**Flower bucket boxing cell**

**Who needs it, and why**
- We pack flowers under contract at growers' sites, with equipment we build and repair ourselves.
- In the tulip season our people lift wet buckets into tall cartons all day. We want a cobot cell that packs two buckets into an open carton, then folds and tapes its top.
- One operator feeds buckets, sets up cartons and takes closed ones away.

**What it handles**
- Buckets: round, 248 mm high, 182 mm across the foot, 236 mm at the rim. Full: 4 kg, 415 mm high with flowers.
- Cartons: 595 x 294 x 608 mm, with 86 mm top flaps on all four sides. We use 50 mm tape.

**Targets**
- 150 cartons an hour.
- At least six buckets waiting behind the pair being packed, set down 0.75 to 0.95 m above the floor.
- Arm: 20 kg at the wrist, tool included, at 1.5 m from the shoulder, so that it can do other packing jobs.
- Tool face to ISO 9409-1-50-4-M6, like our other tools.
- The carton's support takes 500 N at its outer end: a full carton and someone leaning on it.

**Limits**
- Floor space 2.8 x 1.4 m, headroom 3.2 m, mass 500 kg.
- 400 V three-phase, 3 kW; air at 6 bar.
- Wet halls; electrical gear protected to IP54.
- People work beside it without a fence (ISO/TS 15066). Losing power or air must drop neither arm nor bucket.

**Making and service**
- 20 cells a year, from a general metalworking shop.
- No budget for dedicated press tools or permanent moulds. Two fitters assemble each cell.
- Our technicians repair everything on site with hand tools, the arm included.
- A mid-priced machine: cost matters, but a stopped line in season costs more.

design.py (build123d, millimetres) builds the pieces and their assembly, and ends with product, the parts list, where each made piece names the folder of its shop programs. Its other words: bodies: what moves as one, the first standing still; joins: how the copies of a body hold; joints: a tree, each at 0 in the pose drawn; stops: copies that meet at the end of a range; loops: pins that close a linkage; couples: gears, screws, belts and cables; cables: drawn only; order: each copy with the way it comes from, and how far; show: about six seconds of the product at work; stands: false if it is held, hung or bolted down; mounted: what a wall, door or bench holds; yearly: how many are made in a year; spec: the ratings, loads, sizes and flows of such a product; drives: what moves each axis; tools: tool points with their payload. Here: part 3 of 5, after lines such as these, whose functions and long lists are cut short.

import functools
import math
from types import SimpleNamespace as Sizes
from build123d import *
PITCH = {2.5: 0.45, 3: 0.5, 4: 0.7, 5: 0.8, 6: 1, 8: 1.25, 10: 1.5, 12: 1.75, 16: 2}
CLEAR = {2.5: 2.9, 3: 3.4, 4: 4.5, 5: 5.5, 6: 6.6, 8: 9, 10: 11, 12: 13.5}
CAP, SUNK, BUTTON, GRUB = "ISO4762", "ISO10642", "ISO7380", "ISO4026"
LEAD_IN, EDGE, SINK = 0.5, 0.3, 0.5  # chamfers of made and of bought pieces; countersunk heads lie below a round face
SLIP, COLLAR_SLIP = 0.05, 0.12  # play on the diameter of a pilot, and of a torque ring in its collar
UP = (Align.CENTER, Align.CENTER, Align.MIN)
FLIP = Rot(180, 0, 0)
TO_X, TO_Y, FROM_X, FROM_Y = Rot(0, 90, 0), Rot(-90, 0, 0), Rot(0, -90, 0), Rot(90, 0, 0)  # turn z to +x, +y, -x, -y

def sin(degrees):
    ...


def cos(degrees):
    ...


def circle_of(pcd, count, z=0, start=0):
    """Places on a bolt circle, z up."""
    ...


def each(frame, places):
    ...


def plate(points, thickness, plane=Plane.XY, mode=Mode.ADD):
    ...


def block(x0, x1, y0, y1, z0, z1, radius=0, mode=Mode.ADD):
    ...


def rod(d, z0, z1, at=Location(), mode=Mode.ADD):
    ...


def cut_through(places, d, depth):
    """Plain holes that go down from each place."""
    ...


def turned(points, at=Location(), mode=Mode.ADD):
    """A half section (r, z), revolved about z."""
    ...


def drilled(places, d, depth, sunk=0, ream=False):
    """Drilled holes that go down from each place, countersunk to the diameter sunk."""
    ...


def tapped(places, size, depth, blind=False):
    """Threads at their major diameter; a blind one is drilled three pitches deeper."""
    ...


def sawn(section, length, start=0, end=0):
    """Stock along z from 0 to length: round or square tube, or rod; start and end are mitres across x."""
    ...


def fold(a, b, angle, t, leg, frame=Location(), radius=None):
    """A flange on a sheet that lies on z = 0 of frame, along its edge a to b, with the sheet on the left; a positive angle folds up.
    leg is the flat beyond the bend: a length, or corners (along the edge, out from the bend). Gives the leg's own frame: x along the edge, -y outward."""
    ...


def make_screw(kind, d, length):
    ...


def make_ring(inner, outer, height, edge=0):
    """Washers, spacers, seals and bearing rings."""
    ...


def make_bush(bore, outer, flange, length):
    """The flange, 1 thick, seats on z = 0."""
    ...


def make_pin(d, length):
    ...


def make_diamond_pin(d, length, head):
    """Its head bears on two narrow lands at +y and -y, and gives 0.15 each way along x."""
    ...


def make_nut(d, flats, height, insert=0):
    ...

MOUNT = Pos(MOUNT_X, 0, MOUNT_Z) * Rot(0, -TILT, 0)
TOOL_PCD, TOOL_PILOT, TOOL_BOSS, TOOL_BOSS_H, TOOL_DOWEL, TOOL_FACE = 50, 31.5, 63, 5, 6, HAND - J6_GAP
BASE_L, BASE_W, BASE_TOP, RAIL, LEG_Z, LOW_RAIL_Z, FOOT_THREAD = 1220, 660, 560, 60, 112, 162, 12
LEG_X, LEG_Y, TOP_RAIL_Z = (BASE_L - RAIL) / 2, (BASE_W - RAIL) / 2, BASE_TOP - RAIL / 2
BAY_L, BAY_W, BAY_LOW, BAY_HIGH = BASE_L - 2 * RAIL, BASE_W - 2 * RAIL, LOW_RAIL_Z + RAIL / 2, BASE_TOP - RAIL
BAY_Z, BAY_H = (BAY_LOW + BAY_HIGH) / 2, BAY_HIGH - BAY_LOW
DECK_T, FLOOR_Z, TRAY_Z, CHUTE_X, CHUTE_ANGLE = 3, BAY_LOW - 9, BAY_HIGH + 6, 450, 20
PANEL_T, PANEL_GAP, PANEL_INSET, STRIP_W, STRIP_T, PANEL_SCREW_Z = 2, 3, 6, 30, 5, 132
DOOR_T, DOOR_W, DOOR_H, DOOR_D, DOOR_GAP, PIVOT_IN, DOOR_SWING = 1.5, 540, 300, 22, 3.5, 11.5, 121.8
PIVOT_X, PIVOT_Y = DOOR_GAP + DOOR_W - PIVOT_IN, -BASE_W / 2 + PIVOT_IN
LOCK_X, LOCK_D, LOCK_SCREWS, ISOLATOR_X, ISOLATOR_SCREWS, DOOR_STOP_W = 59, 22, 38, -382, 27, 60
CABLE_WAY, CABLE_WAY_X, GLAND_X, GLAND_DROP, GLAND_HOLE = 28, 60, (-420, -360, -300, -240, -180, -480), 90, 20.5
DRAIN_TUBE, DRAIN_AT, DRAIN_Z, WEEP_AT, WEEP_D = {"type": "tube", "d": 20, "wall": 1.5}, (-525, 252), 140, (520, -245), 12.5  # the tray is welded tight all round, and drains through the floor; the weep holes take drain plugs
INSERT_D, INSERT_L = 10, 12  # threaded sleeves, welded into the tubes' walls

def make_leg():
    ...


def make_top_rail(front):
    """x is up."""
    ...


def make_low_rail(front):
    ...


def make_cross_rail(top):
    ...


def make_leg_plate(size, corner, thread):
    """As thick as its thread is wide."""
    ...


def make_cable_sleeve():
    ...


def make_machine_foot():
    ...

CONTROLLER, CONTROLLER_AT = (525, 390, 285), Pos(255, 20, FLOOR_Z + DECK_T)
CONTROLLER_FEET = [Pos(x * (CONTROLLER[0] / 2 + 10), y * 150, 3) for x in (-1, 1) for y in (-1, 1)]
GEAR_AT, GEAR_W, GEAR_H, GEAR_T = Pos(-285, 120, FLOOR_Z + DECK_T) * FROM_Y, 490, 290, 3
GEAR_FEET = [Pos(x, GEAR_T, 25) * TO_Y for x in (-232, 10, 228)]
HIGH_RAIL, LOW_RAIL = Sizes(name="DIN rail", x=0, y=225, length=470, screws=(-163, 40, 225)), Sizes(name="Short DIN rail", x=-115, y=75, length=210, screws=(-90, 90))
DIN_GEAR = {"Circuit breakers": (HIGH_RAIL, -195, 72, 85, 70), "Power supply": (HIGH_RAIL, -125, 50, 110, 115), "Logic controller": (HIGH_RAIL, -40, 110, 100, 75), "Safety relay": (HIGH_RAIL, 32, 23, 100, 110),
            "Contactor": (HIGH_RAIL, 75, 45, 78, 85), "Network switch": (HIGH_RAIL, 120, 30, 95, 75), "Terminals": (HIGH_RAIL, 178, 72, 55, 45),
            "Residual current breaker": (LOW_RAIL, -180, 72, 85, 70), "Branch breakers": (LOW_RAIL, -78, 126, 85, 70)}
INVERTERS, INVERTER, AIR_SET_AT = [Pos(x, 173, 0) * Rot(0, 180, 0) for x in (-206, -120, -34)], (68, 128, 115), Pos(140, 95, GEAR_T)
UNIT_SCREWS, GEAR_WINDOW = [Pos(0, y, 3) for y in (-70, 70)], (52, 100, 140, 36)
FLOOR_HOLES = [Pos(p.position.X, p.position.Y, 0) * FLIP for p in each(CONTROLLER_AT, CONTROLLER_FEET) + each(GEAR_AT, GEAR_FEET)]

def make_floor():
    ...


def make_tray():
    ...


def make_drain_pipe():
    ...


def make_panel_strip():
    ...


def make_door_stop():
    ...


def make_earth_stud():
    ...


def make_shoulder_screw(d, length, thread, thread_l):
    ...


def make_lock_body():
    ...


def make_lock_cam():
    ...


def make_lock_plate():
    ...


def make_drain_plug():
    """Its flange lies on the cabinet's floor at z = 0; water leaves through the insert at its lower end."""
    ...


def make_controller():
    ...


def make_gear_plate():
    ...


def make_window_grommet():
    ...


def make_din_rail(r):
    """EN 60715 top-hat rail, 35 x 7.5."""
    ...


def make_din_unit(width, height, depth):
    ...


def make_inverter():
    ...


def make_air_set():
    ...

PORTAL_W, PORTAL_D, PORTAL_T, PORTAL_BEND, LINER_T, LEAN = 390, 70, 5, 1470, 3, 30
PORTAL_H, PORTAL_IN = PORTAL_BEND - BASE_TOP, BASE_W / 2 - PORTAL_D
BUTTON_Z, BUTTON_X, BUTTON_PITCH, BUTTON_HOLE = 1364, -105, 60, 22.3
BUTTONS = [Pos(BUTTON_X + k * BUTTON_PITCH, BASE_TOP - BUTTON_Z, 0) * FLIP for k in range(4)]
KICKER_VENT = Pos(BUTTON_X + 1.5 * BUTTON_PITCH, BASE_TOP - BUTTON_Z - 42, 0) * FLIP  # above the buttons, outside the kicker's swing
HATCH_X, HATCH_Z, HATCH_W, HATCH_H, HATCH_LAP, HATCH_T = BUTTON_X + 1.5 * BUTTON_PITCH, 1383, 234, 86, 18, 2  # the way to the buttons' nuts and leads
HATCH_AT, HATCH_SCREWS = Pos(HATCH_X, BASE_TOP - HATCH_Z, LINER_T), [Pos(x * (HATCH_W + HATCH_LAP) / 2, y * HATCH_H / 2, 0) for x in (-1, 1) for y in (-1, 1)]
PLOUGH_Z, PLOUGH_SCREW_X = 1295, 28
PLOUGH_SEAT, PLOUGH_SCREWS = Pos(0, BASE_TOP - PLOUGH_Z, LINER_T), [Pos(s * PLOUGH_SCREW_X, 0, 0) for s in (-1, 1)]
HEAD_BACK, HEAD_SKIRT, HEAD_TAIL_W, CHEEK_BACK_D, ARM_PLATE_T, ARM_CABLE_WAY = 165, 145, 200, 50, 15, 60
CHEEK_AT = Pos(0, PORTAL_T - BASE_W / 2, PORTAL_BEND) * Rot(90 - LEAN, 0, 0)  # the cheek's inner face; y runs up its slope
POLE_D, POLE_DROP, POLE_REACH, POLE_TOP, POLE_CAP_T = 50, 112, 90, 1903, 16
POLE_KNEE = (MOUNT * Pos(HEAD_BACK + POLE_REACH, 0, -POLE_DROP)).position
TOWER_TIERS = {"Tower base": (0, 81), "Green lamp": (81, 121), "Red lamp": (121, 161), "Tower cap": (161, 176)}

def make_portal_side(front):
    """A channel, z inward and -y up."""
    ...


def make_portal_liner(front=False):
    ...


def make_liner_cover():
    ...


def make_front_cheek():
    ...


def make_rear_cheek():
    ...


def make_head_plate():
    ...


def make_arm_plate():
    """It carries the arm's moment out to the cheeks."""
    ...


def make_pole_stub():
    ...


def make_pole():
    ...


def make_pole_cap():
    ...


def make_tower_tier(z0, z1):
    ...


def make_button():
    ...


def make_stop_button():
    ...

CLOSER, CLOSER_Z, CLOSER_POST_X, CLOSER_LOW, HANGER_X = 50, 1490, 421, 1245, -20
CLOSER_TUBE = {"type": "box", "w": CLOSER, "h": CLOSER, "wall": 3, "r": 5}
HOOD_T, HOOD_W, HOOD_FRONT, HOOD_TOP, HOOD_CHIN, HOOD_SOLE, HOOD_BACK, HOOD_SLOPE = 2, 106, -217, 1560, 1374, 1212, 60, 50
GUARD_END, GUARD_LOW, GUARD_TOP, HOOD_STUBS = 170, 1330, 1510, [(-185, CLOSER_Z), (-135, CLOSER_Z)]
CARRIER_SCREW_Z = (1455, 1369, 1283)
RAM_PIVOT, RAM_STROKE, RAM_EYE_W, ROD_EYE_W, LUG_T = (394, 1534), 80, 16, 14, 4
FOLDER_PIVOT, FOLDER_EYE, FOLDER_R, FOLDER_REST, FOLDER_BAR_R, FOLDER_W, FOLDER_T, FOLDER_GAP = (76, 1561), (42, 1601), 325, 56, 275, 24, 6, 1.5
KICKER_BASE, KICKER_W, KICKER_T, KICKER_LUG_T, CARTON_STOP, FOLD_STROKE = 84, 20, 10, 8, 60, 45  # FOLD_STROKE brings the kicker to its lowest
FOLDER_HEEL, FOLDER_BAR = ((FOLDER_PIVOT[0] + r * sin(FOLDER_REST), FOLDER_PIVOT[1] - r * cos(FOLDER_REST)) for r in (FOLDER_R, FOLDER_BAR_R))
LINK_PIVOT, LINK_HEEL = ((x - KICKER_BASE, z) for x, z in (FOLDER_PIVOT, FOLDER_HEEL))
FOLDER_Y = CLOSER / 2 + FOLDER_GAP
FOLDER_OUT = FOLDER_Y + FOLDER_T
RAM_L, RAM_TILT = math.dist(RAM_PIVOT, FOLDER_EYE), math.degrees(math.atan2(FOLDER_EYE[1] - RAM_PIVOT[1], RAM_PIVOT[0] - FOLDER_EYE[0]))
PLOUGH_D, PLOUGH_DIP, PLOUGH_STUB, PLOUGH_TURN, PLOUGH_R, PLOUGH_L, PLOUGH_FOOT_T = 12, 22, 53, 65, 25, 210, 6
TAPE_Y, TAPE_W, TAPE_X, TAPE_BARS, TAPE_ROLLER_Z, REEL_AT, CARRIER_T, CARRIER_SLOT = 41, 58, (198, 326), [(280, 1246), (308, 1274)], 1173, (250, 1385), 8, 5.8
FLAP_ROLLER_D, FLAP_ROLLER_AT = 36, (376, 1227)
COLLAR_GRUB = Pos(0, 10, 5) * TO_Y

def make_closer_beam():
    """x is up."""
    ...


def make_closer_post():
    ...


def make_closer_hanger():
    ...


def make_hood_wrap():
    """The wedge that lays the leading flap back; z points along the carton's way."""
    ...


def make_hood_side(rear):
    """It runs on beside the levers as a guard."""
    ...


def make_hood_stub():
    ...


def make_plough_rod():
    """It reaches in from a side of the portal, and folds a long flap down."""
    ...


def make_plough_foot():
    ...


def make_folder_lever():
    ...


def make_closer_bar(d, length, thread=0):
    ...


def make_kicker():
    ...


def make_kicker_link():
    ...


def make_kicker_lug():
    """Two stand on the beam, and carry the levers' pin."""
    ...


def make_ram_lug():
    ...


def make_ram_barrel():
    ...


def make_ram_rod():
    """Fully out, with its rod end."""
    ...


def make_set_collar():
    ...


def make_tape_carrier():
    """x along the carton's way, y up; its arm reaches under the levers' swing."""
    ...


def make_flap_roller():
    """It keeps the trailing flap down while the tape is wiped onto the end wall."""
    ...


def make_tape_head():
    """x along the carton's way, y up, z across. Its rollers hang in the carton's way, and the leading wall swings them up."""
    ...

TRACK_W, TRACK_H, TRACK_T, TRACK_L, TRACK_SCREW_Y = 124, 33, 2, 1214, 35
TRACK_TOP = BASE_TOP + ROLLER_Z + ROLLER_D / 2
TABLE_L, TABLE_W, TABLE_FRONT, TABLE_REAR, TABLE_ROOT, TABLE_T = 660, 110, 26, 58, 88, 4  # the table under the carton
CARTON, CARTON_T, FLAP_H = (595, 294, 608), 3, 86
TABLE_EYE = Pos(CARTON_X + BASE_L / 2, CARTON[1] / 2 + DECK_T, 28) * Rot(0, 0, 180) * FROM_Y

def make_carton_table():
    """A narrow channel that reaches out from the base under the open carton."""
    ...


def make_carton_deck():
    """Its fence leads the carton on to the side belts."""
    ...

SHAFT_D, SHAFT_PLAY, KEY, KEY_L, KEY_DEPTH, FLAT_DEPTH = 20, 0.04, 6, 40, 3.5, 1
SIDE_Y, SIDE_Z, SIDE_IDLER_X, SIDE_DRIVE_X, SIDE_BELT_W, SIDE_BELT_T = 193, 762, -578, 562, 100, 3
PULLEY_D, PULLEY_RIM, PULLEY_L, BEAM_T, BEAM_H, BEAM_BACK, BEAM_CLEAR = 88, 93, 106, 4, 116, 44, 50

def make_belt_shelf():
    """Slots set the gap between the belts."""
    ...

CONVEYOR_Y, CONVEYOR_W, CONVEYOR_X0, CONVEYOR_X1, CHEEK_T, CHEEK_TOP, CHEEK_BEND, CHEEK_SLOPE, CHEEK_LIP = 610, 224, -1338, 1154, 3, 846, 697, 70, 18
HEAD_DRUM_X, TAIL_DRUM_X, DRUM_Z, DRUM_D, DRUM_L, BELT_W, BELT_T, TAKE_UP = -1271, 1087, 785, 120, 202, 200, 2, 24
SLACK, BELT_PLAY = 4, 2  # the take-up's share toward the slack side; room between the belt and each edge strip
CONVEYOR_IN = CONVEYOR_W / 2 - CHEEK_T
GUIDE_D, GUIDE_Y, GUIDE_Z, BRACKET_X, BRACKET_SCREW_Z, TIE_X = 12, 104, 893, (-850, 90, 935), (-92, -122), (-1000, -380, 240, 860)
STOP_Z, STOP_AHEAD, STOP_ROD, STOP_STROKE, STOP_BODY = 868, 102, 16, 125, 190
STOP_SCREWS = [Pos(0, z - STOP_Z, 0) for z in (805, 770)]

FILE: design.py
def make_edge_strip():
    """Its inner lip covers the gap beside the belt."""
    o, lip = CHEEK_T / 2, CONVEYOR_IN - BELT_W / 2 - BELT_PLAY
    with BuildPart() as strip:
        plate([(-o - 2, -15), (-o, -15), (-o, 0), (o, 0), (o, -0.5), (o + lip, -0.5), (o + lip, 1.5), (o + 2, 3), (-o - 2, 3)], CONVEYOR_X1 - CONVEYOR_X0, Plane.YZ.offset((CONVEYOR_X0 - CONVEYOR_X1) / 2))
    return strip.part


def make_guide_rail():
    with BuildPart() as rail:
        sawn({"type": "round", "d": GUIDE_D}, CONVEYOR_X1 - CONVEYOR_X0)
    return rail.part


def make_guide_bracket():
    """Its back lies on the cheek at y = 0; the rail passes at z = 0."""
    inward = CONVEYOR_W / 2 - GUIDE_Y
    with BuildPart() as bracket:
        plate([(0, -140), (0, -72), (-18, -58), (-18, -22), (-58, -22), (-58, -75, 70), (-14, -140)], 42, Plane.YZ.offset(-21))
        turned([(0, -22), (16, -22), (16, 8), (19, 10), (19, 18, 3), (0, 20)], Pos(0, -38, 0))
        rod(14, -105, 0, TO_Y)
        block(-16, 16, -16, inward + 3, -11, 11, 2)
        rod(GUIDE_D, -20, 20, Pos(0, inward, 0) * TO_X, Mode.SUBTRACT)
        for z in BRACKET_SCREW_Z:
            rod(CLEAR[6], 0, 9, Pos(0, 0, z) * FROM_Y, Mode.SUBTRACT)
            rod(12, 8, 80, Pos(0, 0, z) * FROM_Y, Mode.SUBTRACT)
    return bracket.part


def make_photocell():
    """On a bracket that bears on z = 0."""
    with BuildPart() as eye:
        block(-10, 10, -10, 25, 0, 3, 2)
        block(-10, 10, 20, 25, 0, 10)
        block(-10, 10, 20, 92, 7, 10)
        block(-8, 8, 80, 112, 10, 32, 2)
        cut_through([Pos(0, 0, 3)], CLEAR[6], 3)
    return eye.part


def make_stop_cylinder():
    """Its foot bears on z = 0, under the edge strip."""
    with BuildPart() as body:
        block(-15, 15, -110, -42, 0, 8, 4)
        block(-20, 20, -52, 0, 4, 14)
        rod(40, 4, STOP_BODY)
        rod(STOP_ROD + 0.1, 0, STOP_BODY - 10, mode=Mode.SUBTRACT)
        cut_through(each(Pos(0, 0, 8), STOP_SCREWS), CLEAR[6], 8)
    return body.part


# ---------------------------------------------------------------- Twin gripper; z = 0 is the arm's flange, and a finger's x points outward
HEAD_PITCH, HEAD, HEAD_CORNER, HEAD_T, SKIRT_H, SKIRT_T, HEAD_SCREW = 285, 210, 30, 3, 30, 2, 48
COUPLING_H, BRIDGE_T, BRIDGE_PAD, BRIDGE_WAIST = 20, 10, 56, 38
BRIDGE_Z = -COUPLING_H - BRIDGE_T
CRANK_R, CRANK_Z, CRANK_T, CRANK_LOW, NOSE_R, NOSE_D, CRANK_LUG_T, CRANK_PLAY, TENON = 103, -52, 8, -140, 24, 12, 3, 1, 16
FINGER_HOLES, FINGER_R, FINGER_T, FINGER_TOP, FINGER_TIP, FINGER_WEB, FINGER_WING, WING_ANGLE, FINGER_TAPER, CLAW_T = (-91, -111, -131), 134, 2, -82, -481, 13, 16, 60, 70, 3
# 750 N at 6 bar give 35 N at each pad; at a friction of 0.5 the four hold 89 N on the bucket's cone, 2.3 times its weight.
GRIP_STROKE, GRIP_SQUEEZE = 5, 2  # from open to a bucket's wall, and the stroke that is left to press with
GRIP_CYLINDER, GRIP_CYLINDER_H, GRIP_BOLTS, ROD_D, ROD_OUT = 54.5, 52, 38, 12, 7  # ISO 21287, bore 40
PAD_NOSE, PAD_LEG, PAD_WALL, PAD_PRESS, CLAW_W = 5, 6, 3, 0.6, 32
SPOOL_D, SPOOL_GROOVE, SPOOL_RIM = 60, NOSE_D + 0.4, 4
SPOOL_HALF = SPOOL_GROOVE / 2 + SPOOL_RIM
CYLINDER_Z = CRANK_Z - SPOOL_HALF - ROD_OUT - GRIP_STROKE - GRIP_CYLINDER_H
POST_Y, POST_D, SEAT_T, VALVE_SCREW_X, VALVE_H = 42, 12, 5, 20, 21
HEAD_SCREWS = [Pos(x * HEAD_SCREW, y * HEAD_SCREW, 0) for x in (-1, 1) for y in (-1, 1)]
CORNERS = [Rot(0, 0, 45 + 90 * k) for k in range(4)]
COUPLING_THREADS = circle_of(TOOL_PCD + 4, 4)
CYLINDER_THREADS = [Pos(s * GRIP_BOLTS / 2, s * GRIP_BOLTS / 2, 0) for s in (-1, 1)]
LUG_Y = CRANK_T / 2 + CRANK_PLAY


def make_quick_coupling():
    with BuildPart() as coupling:
        turned([(8, 4), (TOOL_PILOT / 2 - 0.02, 4, LEAD_IN), (TOOL_PILOT / 2 - 0.02, 0), (TOOL_BOSS / 2, 0), (TOOL_BOSS / 2, -8), (34, -8), (34, -COUPLING_H, 1), (8, -COUPLING_H)])
        bolts = each(Pos(0, 0, -COUPLING_H) * FLIP, circle_of(TOOL_PCD, 4, 0, 45))
        cut_through(bolts, CLEAR[6], COUPLING_H)
        cut_through(bolts, 11, 8)
        cut_through(each(Pos(0, 0, -COUPLING_H) * FLIP, COUPLING_THREADS), 6, 11)
        cut_through([Pos(0, TOOL_PCD / 2, 0)], TOOL_DOWEL, 6)
    return coupling.part


def make_gripper_bridge():
    mid, pad, waist = HEAD_PITCH / 2, BRIDGE_PAD, BRIDGE_WAIST
    half = [(mid - pad, -waist, 4), (mid - pad, -pad, 8), (mid + pad, -pad, 8), (mid + pad, pad, 8), (mid - pad, pad, 8), (mid - pad, waist, 4)]
    with BuildPart() as bridge:
        plate(half + [(-x, -y, r) for x, y, r in half], BRIDGE_T)
        top = Pos(0, 0, BRIDGE_T)
        cut_through([top], 20, BRIDGE_T)
        drilled(each(top, COUPLING_THREADS), CLEAR[6], BRIDGE_T + 1)
        for s in (-1, 1):
            head = top * Pos(s * mid, 0)
            block(s * 70 - 22, s * 70 + 22, -22, 22, 0, BRIDGE_T, 8, Mode.SUBTRACT)
            tapped(each(head, HEAD_SCREWS), 5, BRIDGE_T + 1)
            tapped([head * Pos(k * VALVE_SCREW_X, 0) for k in (-1, 1)], 3, BRIDGE_T + 1)
            drilled([head * Pos(0, k * POST_Y) for k in (-1, 1)], CLEAR[6], BRIDGE_T + 1)
    return bridge.part


def make_gripper_plate():
    a, b = HEAD / 2, HEAD / 2 - HEAD_CORNER
    with BuildPart() as head:
        plate([(x * cos(t) - y * sin(t), x * sin(t) + y * cos(t), 5) for t in range(0, 360, 90) for x, y in ((a, -b), (a, b))], HEAD_T)
        plate([(-32, -42, 4), (32, -42, 4), (32, -18, 3), (42, -18, 3), (42, 18, 3), (32, 18, 3), (32, 42, 4), (-32, 42, 4), (-32, 18, 3), (-42, 18, 3), (-42, -18, 3), (-32, -18, 3)], HEAD_T, mode=Mode.SUBTRACT)
        cut_through(each(Pos(0, 0, HEAD_T), HEAD_SCREWS), CLEAR[5], HEAD_T)
        with Locations(*[c * Pos(CRANK_R, s * (LUG_Y + CRANK_LUG_T / 2), 0) for c in CORNERS for s in (-1, 1)]):
            Box(TENON + 0.2, CRANK_LUG_T + 0.2, HEAD_T, align=UP, mode=Mode.SUBTRACT)
    return head.part


def make_gripper_skirt(height):
    """y is up and z inward."""
    x = HEAD / 2 - HEAD_CORNER - 3
    with BuildPart() as skirt:
        block(-x, x, -height, 0, 0, SKIRT_T)
        fold((x, -height), (x, 0), 45, SKIRT_T, 10)
        fold((-x, 0), (-x, -height), 45, SKIRT_T, 10)
    return skirt.part


def make_crank_lug():
    with BuildPart() as lug:
        plate([(-15, 0), (-15, CRANK_Z - 15, 14), (15, CRANK_Z - 15, 14), (15, 0), (TENON / 2, 0), (TENON / 2, HEAD_T - 0.5), (-TENON / 2, HEAD_T - 0.5), (-TENON / 2, 0)], CRANK_LUG_T)
        drilled([Pos(0, CRANK_Z, CRANK_LUG_T)], 6, CRANK_LUG_T + 1, ream=True)
    return lug.part


def make_finger_crank():
    """A bell crank about its pivot; its round nose runs in the spool's groove."""
    nose, low = NOSE_R - CRANK_R, CRANK_LOW - CRANK_Z
    with BuildPart() as crank:
        plate([(nose, -4), (-10, -10, 6), (-10, low, 6), (10, low, 6), (10, 10, 9), (-10, 10), (nose, 4)], CRANK_T)
        rod(NOSE_D, 0, CRANK_T, Pos(nose, 0))
        drilled([Pos(0, 0, CRANK_T)], 8, CRANK_T + 1, ream=True)
        tapped([Pos(0, z - CRANK_Z, CRANK_T) for z in FINGER_HOLES], 5, CRANK_T + 1)
    return crank.part

def make_finger_blade():
    """A shallow channel; y is up and z inward."""
    x, length = FINGER_WEB / 2, FINGER_TOP - FINGER_TIP
    wing = [(0, 0), (length, 0), (length, FINGER_WING, 3), (FINGER_TAPER + 40, FINGER_WING), (40, 5), (0, 5)]
    with BuildPart() as blade:
        block(-x, x, FINGER_TIP, FINGER_TOP, 0, FINGER_T)
        fold((x, FINGER_TIP), (x, FINGER_TOP), WING_ANGLE, FINGER_T, wing)
        fold((-x, FINGER_TOP), (-x, FINGER_TIP), WING_ANGLE, FINGER_T, [(length - p[0], *p[1:]) for p in wing])
    return blade.part


def make_finger_tab():
    with BuildPart() as tab:
        plate([(CRANK_R - 9, FINGER_TOP, 4), (CRANK_R - 9, CRANK_LOW, 4), (FINGER_R - FINGER_T, CRANK_LOW), (FINGER_R - FINGER_T, FINGER_TOP)], CRANK_LUG_T)
        cut_through([Pos(CRANK_R, z, CRANK_LUG_T) for z in FINGER_HOLES], CLEAR[5], CRANK_LUG_T)
    return tab.part


def make_finger_claw():
    y = CLAW_W / 2
    with BuildPart() as claw:
        plate([(CLAW_R, -y, 3), (FINGER_R + 4, -y, 8), (FINGER_R + 4, y, 8), (CLAW_R, y, 3)], CLAW_T)
    return claw.part


def make_claw_pad():
    """A length of rubber channel on the claw's edge."""
    with BuildPart() as pad:
        plate([(CLAW_R - PAD_NOSE, -PAD_WALL, 1), (CLAW_R + PAD_LEG, -PAD_WALL), (CLAW_R + PAD_LEG, CLAW_T + PAD_WALL), (CLAW_R - PAD_NOSE, CLAW_T + PAD_WALL, 1)], CLAW_W, Plane.XZ.offset(-CLAW_W / 2))
        block(CLAW_R, CLAW_R + PAD_LEG, -CLAW_W, CLAW_W, 0, CLAW_T, mode=Mode.SUBTRACT)
    return pad.part


def make_grip_spool():
    groove, bore = SPOOL_GROOVE / 2, CLEAR[8] / 2
    with BuildPart() as spool:
        turned([(bore, -SPOOL_HALF), (SPOOL_D / 2, -SPOOL_HALF, LEAD_IN), (SPOOL_D / 2, -groove), (16, -groove), (16, groove), (SPOOL_D / 2, groove), (SPOOL_D / 2, SPOOL_HALF, LEAD_IN), (bore, SPOOL_HALF)])
    return spool.part


def make_cylinder_post():
    length = BRIDGE_Z - CYLINDER_Z
    with BuildPart() as post:
        turned([(0, 0), (POST_D / 2, 0, LEAD_IN), (POST_D / 2, length, LEAD_IN), (0, length)])
        tapped([Pos(0, 0, length), FLIP], 6, 13, blind=True)
    return post.part


def make_cylinder_seat():
    with BuildPart() as seat:
        block(-30, 30, -POST_Y - 11, POST_Y + 11, -SEAT_T, 0, 8)
        cut_through(CYLINDER_THREADS, CLEAR[6], SEAT_T)
        cut_through([Pos(0, s * POST_Y, 0) for s in (-1, 1)], CLEAR[6], SEAT_T)
    return seat.part


def make_grip_cylinder():
    a = GRIP_CYLINDER / 2
    with BuildPart() as body:
        block(-a, a, -a, a, 0, GRIP_CYLINDER_H, 5)
        for turn in range(0, 360, 90):
            with Locations(Rot(0, 0, turn) * Pos(a, 0, 0)):
                Box(5, 6, GRIP_CYLINDER_H, align=UP, mode=Mode.SUBTRACT)
        rod(ROD_D + 0.2, 12, GRIP_CYLINDER_H, mode=Mode.SUBTRACT)
        cut_through([p * FLIP for p in CYLINDER_THREADS], 6, 14)
    return body.part


def make_grip_piston():
    top = GRIP_CYLINDER_H + ROD_OUT + GRIP_STROKE
    with BuildPart() as piston:
        rod(ROD_D, 12 + GRIP_STROKE, top)
        cut_through([Pos(0, 0, top)], 8, 14)
    return piston.part


def make_grip_valve():
    with BuildPart() as valve:
        block(-36, 36, -14, 14, 0, VALVE_H - 3, 2)
        block(-14, 14, -30, 30, 0, VALVE_H + 1, 2)
        cut_through([Pos(s * VALVE_SCREW_X, 0, VALVE_H) for s in (-1, 1)], CLEAR[3], VALVE_H)
    return valve.part


# ---------------------------------------------------------------- What the cell works on
BUCKET_H, BUCKET_BOTTOM, BUCKET_TOP, BUCKET_WALL, BUCKET_DROP, LEAVES_H, LEAVES_R, BUD_H, BUD_R = 248, 91, 118, 1.5, 690, 350, 117, 64, 16
CLAW_R = BUCKET_BOTTOM + (BUCKET_TOP - BUCKET_BOTTOM) * (FINGER_TIP + BUCKET_DROP) / BUCKET_H + PAD_NOSE - PAD_PRESS
WAITING_X = (-1184, -393)


def make_bucket():
    with BuildPart() as bucket:
        turned([(0, 0), (BUCKET_BOTTOM, 0), (BUCKET_TOP, BUCKET_H), (BUCKET_TOP - BUCKET_WALL, BUCKET_H), (BUCKET_BOTTOM - BUCKET_WALL, 2), (0, 2)])
    return bucket.part


def make_tulip_leaves():
    with BuildPart() as leaves:
        turned([(0, 2), (BUCKET_BOTTOM - 6, 2), (BUCKET_TOP - 4, BUCKET_H), (LEAVES_R, LEAVES_H), (0, LEAVES_H)])
    return leaves.part


def make_tulip_heads():
    with BuildPart() as bud:
        turned([(0, 0), (BUD_R / 2, 0), (BUD_R, 0.3 * BUD_H), (BUD_R, 0.55 * BUD_H), (0.65 * BUD_R, 0.8 * BUD_H), (2, BUD_H), (0, BUD_H)])
    with BuildPart() as heads:
        rod(2 * LEAVES_R - 12, 0, 1)
        with Locations(Pos(0, 0, 1), *(p for k in (1, 2, 3) for p in circle_of(k * 4.2 * BUD_R, 6 * k, 1, 10 * k))):
            add(bud.part)
    return heads.part


def make_carton():
    l, w, h = CARTON[0] / 2, CARTON[1] / 2, CARTON[2]
    with BuildPart() as carton:
        block(-l, l, -w, w, 0, h + FLAP_H)
        fillet(carton.edges().group_by(Axis.Z)[0], CARTON_T + 1)
        block(CARTON_T - l, l - CARTON_T, CARTON_T - w, w - CARTON_T, CARTON_T, h + FLAP_H, mode=Mode.SUBTRACT)
        for x in (-l, l - CARTON_T):
            for s in (-1, 1):
                y = w - CARTON_T
                plate([(s * y, h), (s * y, h + FLAP_H), (s * (y - 50), h + FLAP_H), (s * (y - 4), h + 40), (s * (y - 4), h)], CARTON_T, Plane.YZ.offset(x), Mode.SUBTRACT)
        block(-1, 1, -w, 1 - w, 0, h + FLAP_H, mode=Mode.SUBTRACT)  # the joint of the blank
    return carton.part


# ================================================================ Pieces, places and order of assembly
PIECES, SHAPES, PLACES, JOINS, ORDER = {}, {}, {}, [], []
BODIES, AXES, COUPLES, LOOPS, DRIVES, STOPS, CABLES = {"frame": []}, [], [], [], [], [], []
OPEN = [ORDER]
STEEL, ALU, STRIP, CAST, NYLON = "stainless steel 304", "aluminium 6061-T6", "aluminium 5052-H32", "aluminium A356", "PA12"
BRUSHED, BLUE, GREY, DARK = "stainless steel", "#0b3a70 paint", "#b4b0aa paint", "#2a2a2a paint"
X, Y, Z = Vector(1, 0, 0), Vector(0, 1, 0), Vector(0, 0, 1)


def made(name, shape, *sizes, material=STEEL, finish=BRUSHED, folder=None, **more):
    PIECES[name] = {"folder": folder or name.lower().replace(" ", "_"), "material": material, "finish": finish, **more}
    SHAPES[name] = shape, sizes
    return name


def bought(name, sold_as, shape, *sizes, **more):
    PIECES[name] = {"bought": sold_as, **more}
    SHAPES[name] = shape, sizes
    return name


def xyz(v):
    return [round(c, 4) for c in (v.position if isinstance(v, Location) else v)]


def up(at):
    return Plane(at).z_dir


def threads(places, d, depth, male=False, pitch=None):
    return [{"male": male, "d": d, "pitch": pitch or PITCH[d], "from": xyz(p), "to": xyz(p * Pos(0, 0, -depth))} for p in places]


def ring_grams(inner, outer, height):
    return round(0.005 * (outer**2 - inner**2) * height, 1)


def place(name, at, body="frame"):
    PLACES.setdefault(name, []).append(at)
    BODIES.setdefault(body, []).append(copy := f"{name}-{len(PLACES[name])}")
    return copy


def put(names, way=None, travel=0, **more):
    OPEN[-1].append({"put": [names] if isinstance(names, str) else list(names), **({"from": xyz(way), "travel": travel} if way else {}), **more})


def fit(name, at, way=None, travel=0, body="frame", **joins):
    """One copy, its way in, and what it is joined to."""
    put(copy := place(name, at, body), way, travel)
    for how, others in joins.items():
        JOINS.extend([copy, other, how] for other in ([others] if isinstance(others, str) else others))
    return copy


def begin(name):
    OPEN[-1].append({"group": name, "steps": []})
    OPEN.append(OPEN[-1][-1]["steps"])


def end():
    OPEN.pop()


def fasten(name, places, travel, body, then=()):
    """then: further moves of the way out, after the one along the axis."""
    ways = {}
    for p in places:
        ways.setdefault(tuple(xyz(up(p))), []).append(place(name, p, body))
    for way, names in ways.items():
        if then:
            put(names, path=[xyz(Vector(way) * travel), *map(xyz, then)])
        else:
            put(names, Vector(way), travel)
    return [n for names in ways.values() for n in names]


def screws(kind, d, length, places, body="frame", travel=0, then=()):
    word = {CAP: "Cap screw", SUNK: "Countersunk screw", BUTTON: "Button screw", GRUB: "Set screw"}[kind]
    return fasten(bought(f"{word} M{d}x{length}", f"{kind} M{d}x{length}", make_screw, kind, d, length), places, travel or length + 2, body, then)


def shoulder_screws(name, d, length, places, body="frame", then=()):
    thread, thread_l = {6: (5, 9.5), 8: (6, 11), 10: (8, 13)}[d]
    bought(name, f"shoulder screw ISO7379 {d} x {length:g}, M{thread}", make_shoulder_screw, d, length, thread, thread_l, material="stainless steel 420, hardened", finish=BRUSHED,
           grams=round(0.006 * d * d * (length + 2.6 * d)), threads=threads([Pos(0, 0, -length)], thread, thread_l, True))
    return fasten(name, places, length + thread_l + 2, body, then)


def nuts(d, places, body="frame", then=()):
    return fasten(bought(f"Lock nut M{d}", f"ISO7040 M{d}", make_nut, d, *{5: (8, 4.7, 1.5), 6: (10, 5.2, 1.8), 8: (13, 6.8, 2.4)}[d]), places, d + 10, body, then)


def weld_nuts(d, places, sheet, then=()):
    flats, height, grams = {6: (11, 5, 3), 8: (14, 6.5, 6)}[d]
    name = bought(f"Weld nut M{d}", f"hexagon weld nut DIN929 M{d}", make_nut, d, flats, height, material=STEEL, finish=BRUSHED, grams=grams, threads=threads([Pos(0, 0, height)], d, height))
    JOINS.extend([copy, sheet, "weld"] for copy in fasten(name, places, 10, "frame", then))


def weld_inserts(places, tube, then=()):
    name = bought("Threaded sleeve", f"weld-in threaded sleeve M6, {INSERT_D} x {INSERT_L}", make_ring, 6, INSERT_D, INSERT_L, material=STEEL, finish=BRUSHED, grams=4.5, threads=threads([Pos(0, 0, INSERT_L)], 6, INSERT_L))
    JOINS.extend([copy, tube, "weld"] for copy in fasten(name, [p * Pos(0, 0, -INSERT_L) for p in places], INSERT_L + 5, "frame", then))


def bushes(sizes, places, seat, body="frame", then=()):
    bore, outer, flange, length = sizes
    name = bought(f"Bush {bore}x{length}", f"flanged plain bush {bore} x {outer} x {length}, flange {flange}, plastic", make_bush, *sizes, material="PA6 with solid lubricant", finish="dark grey plastic", grams=round(bore * length / 140, 1))
    JOINS.extend([copy, seat, "press"] for copy in fasten(name, places, length + 2, body, then))


def diamond_pin(name, d, length, head):
    return bought(name, f"diamond locating pin, ground, shank {d} r6 x {length - head}, head {d - SLIP:g} x {head}", make_diamond_pin, d, length, head, material="stainless steel 420, hardened", finish=BRUSHED, grams=round(0.006 * d * d * (length - head / 2), 1))


def washers(places, then=(), body="frame", d=8):
    return fasten(bought(f"Washer M{d}", f"ISO7089 M{d}", make_ring, d + 0.4, 2 * d, 1.6), places, 40 if then else 5, body, then)


def hinge(name, on, moves, at, axis, **more):
    AXES.append({"name": name, "type": "hinge", "on": on, "moves": moves, "at": xyz(at), "axis": xyz(axis), **more})


# ---------------------------------------------------------------- Base frame, TIG welded
SIDES = [Rot(0, 0, 0), Rot(0, 0, 180)]
made("Leg", make_leg), made("Front top rail", make_top_rail, True), made("Rear top rail", make_top_rail, False), made("Front low rail", make_low_rail, True), made("Rear low rail", make_low_rail, False)
made("Top cross rail", make_cross_rail, True), made("Low cross rail", make_cross_rail, False)
made("Leg plate", make_leg_plate, RAIL, 6, FOOT_THREAD), made("Floor", make_floor), made("Tray", make_tray), made("Panel strip", make_panel_strip), made("Door stop", make_door_stop)
legs, top_rails, low_rails = {}, [], []
for k, (side, word) in enumerate(zip(SIDES, ("Front", "Rear"))):
    begin(f"side frame {k + 1}")
    low_rails.append(fit(f"{word} low rail", side * Pos(BAY_L / 2, -LEG_Y, LOW_RAIL_Z) * FROM_X))
    for s in (1, -1):
        at = side * Pos(s * LEG_X, -LEG_Y, LEG_Z) * Rot(0, 0, 90 - 90 * s)
        legs[s * (1 - 2 * k), 2 * k - 1] = leg = fit("Leg", at, Plane(at).x_dir, 30, weld=low_rails[k])
        fit("Leg plate", at * Pos(0, 0, -FOOT_THREAD), -Z, 20, weld=leg)
    top_rails.append(fit(f"{word} top rail", side * Pos(LEG_X, -LEG_Y, TOP_RAIL_Z) * FROM_X, Z, 80, weld=[legs[s, 2 * k - 1] for s in (1, -1)]))
    if not k:
        for rail, z, turn in ((low_rails[k], BAY_LOW, Location()), (top_rails[k], BAY_HIGH, FLIP)):
            weld_inserts([Pos(s * PIVOT_X, PIVOT_Y, z) * turn for s in (-1, 1)], rail, [Y * -60])
    end()
put("@side frame 1")
put("@side frame 2", Y, 80)
top_crosses = [fit("Top cross rail", Pos(s * LEG_X, -BAY_W / 2, TOP_RAIL_Z) * TO_Y, X * s, 80, weld=top_rails) for s in (1, -1)]
low_crosses = [fit("Low cross rail", Pos(s * LEG_X, -BAY_W / 2, LOW_RAIL_Z) * TO_Y, X * s, 80, weld=[legs[s, -1], legs[s, 1]]) for s in (1, -1)]
for s, rail in zip((1, -1), top_crosses):
    weld_inserts([Pos(s * LEG_X, k * TRACK_SCREW_Y, BASE_TOP) for k in (-1, 1)], rail)
begin("floor")
floor = fit("Floor", Pos(0, 0, FLOOR_Z), weld=low_rails + low_crosses)
weld_nuts(6, each(Pos(0, 0, FLOOR_Z), FLOOR_HOLES), floor)
end()
put("@floor", Z, 420)
FLOOR_STUD = Pos(-380, -200, FLOOR_Z + DECK_T)
fit(bought("Earth stud", "earth weld stud M6 with ring lugs, serrated lock washer and nut", make_earth_stud, material=STEEL, finish=BRUSHED, grams=9), FLOOR_STUD, Z, 20, weld=floor)
tray = fit("Tray", Pos(0, 0, TRAY_Z), Z, 80, weld=top_rails + top_crosses)
fit(made("Drain pipe", make_drain_pipe), Pos(*DRAIN_AT, DRAIN_Z), Z, BASE_TOP - DRAIN_Z + 10, weld=[tray, floor])
DECK_AT = Pos(-BASE_L / 2, 0, TRACK_TOP - DECK_T)
carton_table = fit(made("Carton table", make_carton_table), DECK_AT * Pos(0, 0, -TABLE_T), -X, 30, weld=top_crosses[1])
carton_deck = fit(made("Carton deck", make_carton_deck), DECK_AT, Z, 30, weld=carton_table)
PANELS = [(Rot(0, 0, 90) * Pos(0, PANEL_INSET - BASE_L / 2, BAY_Z) * FROM_Y, BAY_W, [legs[1, -1], legs[1, 1]]), (Rot(0, 0, -90) * Pos(0, PANEL_INSET - BASE_L / 2, BAY_Z) * FROM_Y, BAY_W, [legs[-1, 1], legs[-1, -1]]),
          (Rot(0, 0, 180) * Pos(0, PANEL_INSET - BASE_W / 2, BAY_Z) * FROM_Y, BAY_L, [legs[1, 1], legs[-1, 1]])]
for at, bay, pair in PANELS:
    for s, leg in zip((-1, 1), pair):
        fit("Panel strip", at * Pos(s * (bay - STRIP_W) / 2, 0, 0), up(at), 30, weld=leg)
DOOR_AT = Pos(0, -BASE_W / 2, BAY_Z) * TO_Y
DOOR_STUD = DOOR_AT * Pos(ISOLATOR_X - 50, 80, DOOR_T)
door_stop = fit("Door stop", DOOR_AT * Pos(0, 0, DOOR_D), -Y, 40, weld=[top_rails[0], low_rails[0]])

# ---------------------------------------------------------------- Portal and closer frame, TIG welded
made("Front portal side", make_portal_side, True), made("Rear portal side", make_portal_side, False), made("Front liner", make_portal_liner, True), made("Portal liner", make_portal_liner), made("Belt shelf", make_belt_shelf)
made("Front cheek", make_front_cheek), made("Rear cheek", make_rear_cheek), made("Head plate", make_head_plate), made("Arm plate", make_arm_plate)
PORTAL_AT = Pos(0, -BASE_W / 2, BASE_TOP) * TO_Y
LINER_AT = PORTAL_AT * Pos(0, 0, PORTAL_D - LINER_T)
CARTON_EYE_AT = Pos(CARTON_STOP, -PORTAL_IN, 1100) * TO_Y  # it sees the carton's leading edge, and stops the belts for the kicker
bought("Sensor stud", "weld stud M6 x 12", make_pin, 6, 12, material=STEEL, finish=BRUSHED, grams=2.5, threads=threads([Pos(0, 0, 12)], 6, 12, True))
fit("Sensor stud", DECK_AT * TABLE_EYE, Y, 20, weld=carton_deck)
channels, cheeks = [], []
for k, (side, word, cheek_at) in enumerate(zip(SIDES, ("Front", "Rear"), (CHEEK_AT, Pos(0, BASE_W / 2 - PORTAL_T, PORTAL_BEND) * Rot(90 + LEAN, 0, 0)))):
    inward = Y * (1 - 2 * k)
    channels.append(channel := fit(f"{word} portal side", side * PORTAL_AT, Z, 30, weld=top_rails[k]))
    liner = fit("Portal liner" if k else "Front liner", side * LINER_AT, inward, 30, weld=channel)
    if not k:
        fit("Sensor stud", CARTON_EYE_AT, Y, 20, weld=liner)
    fit("Belt shelf", side * Pos(0, -PORTAL_IN, SIDE_Z - BEAM_H / 2), inward, 30, weld=liner)
    cheeks.append(fit(f"{word} cheek", cheek_at, Z, 30, weld=channel))
begin("portal head")
head_plate = fit("Head plate", MOUNT * Pos(0, 0, -PORTAL_T), weld=cheeks)
arm_plate = fit("Arm plate", MOUNT * Pos(0, 0, -PORTAL_T), -Z, 150, weld=head_plate)
hanger = fit(made("Closer hanger", make_closer_hanger), Pos(HANGER_X, 0, CLOSER_Z + CLOSER / 2), -Z, 150, weld=arm_plate)
weld_inserts([Pos(LINK_PIVOT[0], CLOSER / 2, LINK_PIVOT[1]) * TO_Y], hanger)
stub = fit(made("Pole stub", make_pole_stub), MOUNT * Pos(HEAD_BACK, 0, -POLE_DROP) * TO_X, X, 30, weld=head_plate)
pole = fit(made("Pole", make_pole), Pos(POLE_KNEE), Z, 50, weld=stub)
TOWER_AT = Pos(POLE_KNEE.X, 0, POLE_TOP + POLE_CAP_T)
fit(made("Pole cap", make_pole_cap), TOWER_AT * Pos(0, 0, -POLE_CAP_T), Z, 20, weld=pole)
end()
put("@portal head", Z, 300)
begin("closer frame")
beam = fit(made("Closer beam", make_closer_beam), Pos(CLOSER_POST_X, 0, CLOSER_Z) * FROM_X, weld=hanger)
fit(made("Closer post", make_closer_post), Pos(CLOSER_POST_X, 0, CLOSER_LOW), -Z, 60, weld=beam)
made("Ram lug", make_ram_lug), made("Kicker lug", make_kicker_lug), made("Hood stub", make_hood_stub)
RAM_LUG_Y = RAM_EYE_W / 2 + 0.5


def across(point, y):
    """A place on a side view, at the depth y; z points to the front."""
    return Pos(point[0], y, point[1]) * FROM_Y


for y in (-RAM_LUG_Y, RAM_LUG_Y + LUG_T):
    fit("Ram lug", across(RAM_PIVOT, y), Z, 20, weld=beam)
kicker_lugs = [fit("Kicker lug", across(FOLDER_PIVOT, y), Z, 20, weld=beam) for y in (KICKER_LUG_T - CLOSER / 2, CLOSER / 2)]
for point in HOOD_STUBS:
    fit("Hood stub", across(point, CLOSER / 2) * FLIP, Y, 20, weld=beam)
end()
put("@closer frame", path=[[0, 0, -120], [520, 0, 0]])
bought("Machine foot", "levelling foot M12 x 110, base 80, with anchor tab, 500 kg", make_machine_foot, material=STEEL, finish=BRUSHED, grams=420, threads=threads([Pos(0, 0, 140)], 12, 110, True))
feet = [fit("Machine foot", Pos(x * LEG_X, y * LEG_Y, 0) * Rot(0, 0, 90 + 90 * y), -Z, 45) for x, y in legs]

# ---------------------------------------------------------------- Flap kicker and tape heads
# The screws of the closer, the belt drives, the arm and the gripper that have no lock nut are set with thread locker
KICKER_BUSH, KICKER_PIN, LINK_OUT = (8, 10, 15, 10), KICKER_T + 2, FOLDER_Y + KICKER_T
for lug, at in zip(kicker_lugs, (across(FOLDER_PIVOT, -CLOSER / 2), across(FOLDER_PIVOT, CLOSER / 2) * FLIP)):
    bushes((10, 12, 18, 7), [at], lug, then=[X * 500])
made("Folder lever", make_folder_lever)
begin("flap folder")
bar = fit(made("Folder bar", make_closer_bar, 16, 2 * FOLDER_Y), across(FOLDER_BAR, FOLDER_Y), body="flap folder")
for s in (-1, 1):
    fit("Folder lever", across(FOLDER_PIVOT, s * FOLDER_Y + FOLDER_T * (s > 0)), Y * s, 20, "flap folder", weld=bar)
begin("kicker")
kicker = fit(made("Kicker", make_kicker, material=ALU, finish="aluminium"), across(FOLDER_HEEL, CLOSER / 2), body="kicker")
bushes(KICKER_BUSH, [across(p, CLOSER / 2) * FLIP for p in (FOLDER_HEEL, LINK_HEEL)], kicker, "kicker")
end()
put("@kicker", -Z, 120)
shoulder_screws("Kicker pin", 8, KICKER_PIN, [across(FOLDER_HEEL, FOLDER_Y - KICKER_PIN)], "flap folder", [X * 60])
begin("kicker link")
link = fit(made("Kicker link", make_kicker_link, material=ALU, finish="aluminium"), across(LINK_PIVOT, LINK_OUT) * Rot(0, 0, FOLDER_REST - 90), body="kicker link")
bushes(KICKER_BUSH, [across(LINK_PIVOT, FOLDER_Y)], link, "kicker link")
end()
put("@kicker link", Y, 30)
shoulder_screws("Kicker pin", 8, KICKER_PIN, [across(LINK_HEEL, FOLDER_Y - KICKER_PIN)], "kicker link")
end()
put("@flap folder", path=[[0, 0, -420], [900, 0, 0]])
shoulder_screws("Kicker pin", 8, KICKER_PIN, [across(LINK_PIVOT, CLOSER / 2 + KICKER_PIN) * FLIP], then=[X * -300])
RAM_AT = Pos(RAM_PIVOT[0], 0, RAM_PIVOT[1]) * Rot(0, RAM_TILT - 90, 0)
RAM = f"round air cylinder 25 x {RAM_STROKE} with bushed rear eye, long rod, PTFE-lined rod end, adjustable end cushions, flow controls with piloted check valves, a branch behind each check valve for the hand vent, magnetic piston and position switch, 295 N at 6 bar"
ram = [place(bought("Folder cylinder", RAM, make_ram_barrel, material=STEEL, finish="aluminium", grams=210), RAM_AT, "folder cylinder"),
       place(bought("Folder cylinder rod", RAM, make_ram_rod, material=STEEL, finish="chrome", grams=160), RAM_AT, "folder rod")]
put(ram, path=[[0, 0, 30], [400, 0, 0]])
bought("Set collar", "shaft collar DIN705 A 10", make_set_collar, material=STEEL, finish=BRUSHED, grams=17, threads=threads([COLLAR_GRUB], 5, 5))
SET_COLLARS = [across(FOLDER_EYE, s * (ROD_EYE_W / 2 + 0.25)) * Rot(0, 90 + 90 * s, 0) for s in (-1, 1)]  # they keep the rod end in the middle of its pin
put([place("Set collar", at, "flap folder") for at in SET_COLLARS], path=[[0, 0, 30], [500, 0, 0]])
for point, name, d, half, body in ((FOLDER_PIVOT, "Folder pin", 10, FOLDER_OUT, "flap folder"), (FOLDER_EYE, "Folder pin", 10, FOLDER_OUT, "flap folder"), (RAM_PIVOT, "Cylinder pin", 8, RAM_LUG_Y + LUG_T, "frame")):
    shoulder_screws(name, d, 2 * half, [across(point, -half)], body)
    nuts(d - 2, [across(point, half) * FLIP], body)
screws(GRUB, 5, 5, [at * COLLAR_GRUB * Pos(0, 0, -SHAFT_PLAY / 2) for at in SET_COLLARS], "flap folder", then=[X * 500])
hinge("flap folder", "frame", "flap folder", across(FOLDER_PIVOT, 0), Y)
hinge("kicker", "flap folder", "kicker", across(FOLDER_HEEL, (CLOSER - KICKER_T) / 2), Y)
hinge("kicker link", "frame", "kicker link", across(LINK_PIVOT, FOLDER_Y + KICKER_T / 2), Y)
hinge("folder cylinder", "frame", "folder cylinder", RAM_AT, Y)
AXES.append({"name": "fold", "type": "slide", "on": "folder cylinder", "moves": "folder rod", "at": xyz(RAM_AT), "axis": xyz(-up(RAM_AT)), "range": [0, RAM_STROKE]})
LOOPS += [{"between": ["folder rod", "flap folder"], "at": xyz(across(FOLDER_EYE, 0)), "axis": [0, 1, 0]},
          {"between": ["kicker link", "kicker"], "at": xyz(across(LINK_HEEL, (CLOSER - KICKER_T) / 2)), "axis": [0, 1, 0]}]
DRIVES.append({"joint": "fold", "by": ram, "rated": 245, "peak": 295, "speed": 200})
TAPE = "tape head for 50 mm tape, with sprung rollers, guarded knife and reel"
bought("Tape head", TAPE, make_tape_head, material=STEEL, finish=BRUSHED, grams=1900), bought("Tape reel", TAPE, make_ring, 20, 150, 48, material="PP", finish="#b9874a plastic", grams=600)
made("Tape bar", make_closer_bar, 20, 2 * TAPE_Y, 8)
begin("tape heads")
carrier = fit(made("Tape carrier", make_tape_carrier), across((0, 0), CLOSER / 2 + CARRIER_T))
for point in TAPE_BARS:
    fit("Tape bar", across(point, TAPE_Y), Y, 2 * TAPE_Y, weld=carrier)
for s in (-1, 1):
    y = s * (TAPE_Y + TAPE_W / 2)
    put([place("Tape head", across((0, 0), y)), place("Tape reel", across(REEL_AT, y + 24))], Y * s, 20)
    screws(CAP, 8, 70, [across(point, s * (TAPE_Y + TAPE_W)) * Rot(90 + 90 * s, 0, 0) for point in TAPE_BARS])
fit(made("Flap roller", make_flap_roller, material="acetal (POM)", finish="white plastic"), across(FLAP_ROLLER_AT, CLOSER / 2), -Z, 50, "flap roller")
shoulder_screws("Folder pin", 10, 2 * FOLDER_OUT, [across(FLAP_ROLLER_AT, CLOSER / 2 - 2 * FOLDER_OUT)])
end()
put("@tape heads", path=[[0, 0, -280], [500, 0, 0]])
screws(BUTTON, 5, 20, [across((CLOSER_POST_X, z), CLOSER / 2 - CLOSER_TUBE["wall"]) for z in CARRIER_SCREW_Z], travel=CLOSER + 25)
nuts(5, [across((CLOSER_POST_X, z), CLOSER / 2 + CARRIER_T) * FLIP for z in CARRIER_SCREW_Z])
hinge("flap roller", "frame", "flap roller", across(FLAP_ROLLER_AT, 0), Y)
begin("hood")
wrap = fit(made("Hood wrap", make_hood_wrap), Pos(HOOD_FRONT, 0, 0) * TO_X)
for s, word in ((-1, "Front"), (1, "Rear")):
    fit(made(f"{word} hood side", make_hood_side, s > 0), across((0, 0), s * HOOD_W / 2 + HOOD_T * (s > 0)), Y * s, 20, weld=wrap)
end()
put("@hood", -X, 800)
washers(seats := [across(point, HOOD_W / 2 + HOOD_T) * FLIP for point in HOOD_STUBS], [X * -200])
screws(BUTTON, 8, 16, [p * Pos(0, 0, 1.6) for p in seats], then=[X * -200])
made("Plough foot", make_plough_foot), made("Plough rod", make_plough_rod)
for side, s, word in zip(SIDES, (1, -1), ("front", "rear")):
    begin(f"{word} plough")
    plough_foot = fit("Plough foot", seat := side * LINER_AT * PLOUGH_SEAT)
    fit("Plough rod", Pos(0, s * (1 - PORTAL_IN), PLOUGH_Z) * Rot(0, PLOUGH_DIP, 0) * Rot(90 - 90 * s, 0, 0), Y * s, 20, weld=plough_foot)
    end()
    put(f"@{word} plough", -X, 820)
    washers(seats := each(seat * Pos(0, 0, PLOUGH_FOOT_T), PLOUGH_SCREWS), [Z * -200, X * -300], d=6)
    screws(BUTTON, 6, 12, [p * Pos(0, 0, 1.6) for p in seats], then=[Z * -200, X * -300])
bought("Photocell", "diffuse photoelectric sensor 24 V on its bracket", make_photocell, material="PBT", finish="black plastic", grams=70)
put(place("Photocell", CARTON_EYE_AT), path=[[0, 20, 0], [420, 0, 0]])
nuts(6, [CARTON_EYE_AT * Pos(0, 0, 3)], then=[X * 420])
fit("Photocell", DECK_AT * TABLE_EYE, Y, 20)
nuts(6, [DECK_AT * TABLE_EYE * Pos(0, 0, 3)])

# ---------------------------------------------------------------- Buttons and tower
bought("Button nut", "panel nut M22 x 1.5", make_nut, 22, 27, 5, material="PA6", finish="black plastic", grams=4, threads=threads([Pos(0, 0, 5)], 22, 5, pitch=1.5))
BUTTON_THREAD = threads([Location()], 22, 38, True, 1.5)
for at, (name, colour) in zip(each(PORTAL_AT, BUTTONS), (("Start button", "#1e7a34"), ("Stop button", "#8e1b1b"), ("Reset button", "#1c3f9a"), ("Emergency stop", "#b01616"))):
    if name == "Emergency stop":
        fit(bought("Stop collar", "yellow legend plate 60 for a 22 mm emergency stop", make_ring, BUTTON_HOLE, 56, 1, material="PC", finish="#d8c020 plastic", grams=3), at, -Y, 10)
        bought(name, "latching mushroom button, head 40, thread 22, twist release, two NC contacts", make_stop_button, material="PA6", finish=f"{colour} plastic", grams=70, threads=BUTTON_THREAD)
    else:
        bought(name, f"push button 22 mm, momentary, flush, 24 V, {name.split()[0].lower()}", make_button, material="PA6", finish=f"{colour} plastic", grams=35, threads=BUTTON_THREAD)
    fit(name, at, -Y, 45)
    put(place("Button nut", at * Pos(0, 0, -PORTAL_T) * FLIP), path=[[0, 100, 0], [-400, 0, 0]])
vent_at = PORTAL_AT * KICKER_VENT
fit(bought("Kicker vent", "hand vent valve with flush button, thread 22, two separate ways that open while it is pressed, for 4 mm hose", make_button, material="PA6", finish="white plastic", grams=45, threads=BUTTON_THREAD), vent_at, -Y, 45)
put(place("Button nut", vent_at * Pos(0, 0, -PORTAL_T) * FLIP), path=[[0, 100, 0], [-400, 0, 0]])
put(place(made("Liner cover", make_liner_cover), LINER_AT * HATCH_AT), -X, 400)
screws(BUTTON, 5, 6, each(LINER_AT * HATCH_AT * Pos(0, 0, HATCH_T), HATCH_SCREWS), then=[X * -400])

put([place(bought(name, "signal tower 50 mm, 24 V LED, red and green, M16 stem", make_tower_tier, *TOWER_TIERS[name], material="PC", finish=finish, grams=60, **({} if TOWER_TIERS[name][0] else {"threads": threads([Location()], 16, POLE_CAP_T, True)})), TOWER_AT)
     for name, finish in zip(TOWER_TIERS, ("black plastic", "#10a020 plastic", "#d01010 plastic", "black plastic"))], Z, 30)

# ---------------------------------------------------------------- Cabinet gear, doors and panels
put(place(bought("Arm controller", "robot controller, 230 V in, 48 V 40 A bus with brake chopper and safe torque off", make_controller, material="steel", finish="#3a3d42 paint", grams=13000), CONTROLLER_AT), path=[[0, 0, 12], [-60, 0, 0], [0, 560, 0]])
screws(BUTTON, 6, 12, each(CONTROLLER_AT, CONTROLLER_FEET[:2]), travel=15, then=[X * -640])
screws(BUTTON, 6, 12, each(CONTROLLER_AT, CONTROLLER_FEET[2:]), travel=15, then=[X * 120])
begin("switch plate")
gear_plate = fit(made("Gear plate", make_gear_plate), GEAR_AT)
fit(bought("Window grommet", "push-in rubber grommet, oval, 140 x 36", make_window_grommet, material="rubber EPDM", finish="black rubber", grams=8), GEAR_AT * Pos(*GEAR_WINDOW[:2], GEAR_T) * Rot(0, 0, 90), -Y, 15, press=gear_plate)
for r in (HIGH_RAIL, LOW_RAIL):
    r.copy = fit(bought(r.name, f"top-hat rail 35 x 7.5, {r.length} long", make_din_rail, r, material="steel", finish="zinc steel", grams=round(0.32 * r.length)), at := GEAR_AT * Pos(r.x, r.y, GEAR_T), -Y, 20)
    screws(BUTTON, 5, 6, [at * Pos(x, 0, 1) for x in r.screws])
DIN_NAMES = ("circuit breaker, 3 poles and neutral, 400 V 16 A", "power supply 24 V 240 W, 10 A", "PLC, 24 V, 16 inputs and 16 outputs",
             "safety relay, two channels, 24 V, monitored reset, instant and delayed contacts", "contactor, 3 poles and mirror contact, 400 V 18 A, 24 V coil", "Ethernet switch, 5 ports, 24 V",
             "terminal blocks 2.5 mm2, 12 ways, with earth and five 2 A fuses", "residual current circuit breaker, type B, 4 poles, 400 V 25 A, 30 mA",
             "circuit breakers on a comb bar: 230 V 10 A and 4 A with neutral, 400 V 6 A with 3 poles")
for (name, (r, x, *size)), sold_as in zip(DIN_GEAR.items(), DIN_NAMES):
    bought(name, sold_as + ", with rail clip", make_din_unit, *size, material="PA6", finish="#d8c020 plastic" if name == "Safety relay" else "light grey plastic", grams=round(math.prod(size) * 0.0008, -1))
    fit(name, GEAR_AT * Pos(x, r.y, GEAR_T), X, r.x + r.length / 2 - x + size[0], clamp=r.copy)
bought("Inverter", "frequency inverter 400 V 0.37 kW with safe torque off", make_inverter, material="PC-ABS", finish="dark grey plastic", grams=900)
bought("Air set", "filter regulator with dump valve, one 5/3 solenoid valve that vents in its middle and two 5/2, 24 V, 6 bar", make_air_set, material="aluminium", finish="aluminium", grams=750)
for name, at in (*(("Inverter", p) for p in INVERTERS), ("Air set", AIR_SET_AT)):
    fit(name, GEAR_AT * at, up(GEAR_AT * at), 20)
    screws(BUTTON, 5, 6, each(GEAR_AT * at, UNIT_SCREWS))
end()
put("@switch plate", path=[[0, 0, 18], [0, -600, 0]])
screws(BUTTON, 6, 12, each(GEAR_AT, GEAR_FEET), travel=15, then=[Y * -470])

bought("Cable sleeve", f"push-in rubber sleeve {CABLE_WAY} x {RAIL}, with flange and barb, and soft sealing putty to pack it round its cables", make_cable_sleeve, material="rubber EPDM", finish="black rubber", grams=10)
for side, rail in zip(SIDES, top_rails):
    JOINS += [[sleeve, rail, "press"] for sleeve in fasten("Cable sleeve", [side * Pos(-CABLE_WAY_X, -LEG_Y, BAY_HIGH) * FLIP], RAIL + 6, "frame", [Plane(side).y_dir * -80])]

bought("Drain plug", "drain plug M12 x 1.5 with sintered insert, IP54", make_drain_plug, material="PA6", finish="black plastic", grams=3, threads=threads([Location()], 12, 14, True, 1.5))
bought("Drain nut", "lock nut M12 x 1.5 for a drain plug", make_nut, 12, 17, 5, material="PA6", finish="black plastic", grams=1, threads=threads([Pos(0, 0, 5)], 12, 5, pitch=1.5))
for s in (-1, 1):
    weep = Pos(s * WEEP_AT[0], WEEP_AT[1], FLOOR_Z + DECK_T)
    fit("Drain plug", weep, Z, 20)
    fit("Drain nut", weep * Pos(0, 0, -DECK_T) * FLIP, -Z, 15)

LOCK = "quarter-turn cabinet lock, adjustable cam 42, sprung detent"
bought("Lock body", LOCK, make_lock_body, material="zinc", finish="chrome", grams=70), bought("Lock cam", LOCK, make_lock_cam, material="zinc", finish="dark grey paint", grams=45)
bought("Lock plate", "escutcheon 30 x 112 for a cabinet lock", make_lock_plate, material=STEEL, finish=BRUSHED, grams=90, threads=threads([Pos(0, s * LOCK_SCREWS, 0) for s in (-1, 1)], 4, 6.5))
bought("Door washer", "nylon spacer 8.2 x 16 x 4", make_ring, 8.2, 16, (BAY_H - DOOR_H) / 2, material="PA6", finish="white plastic", grams=1)
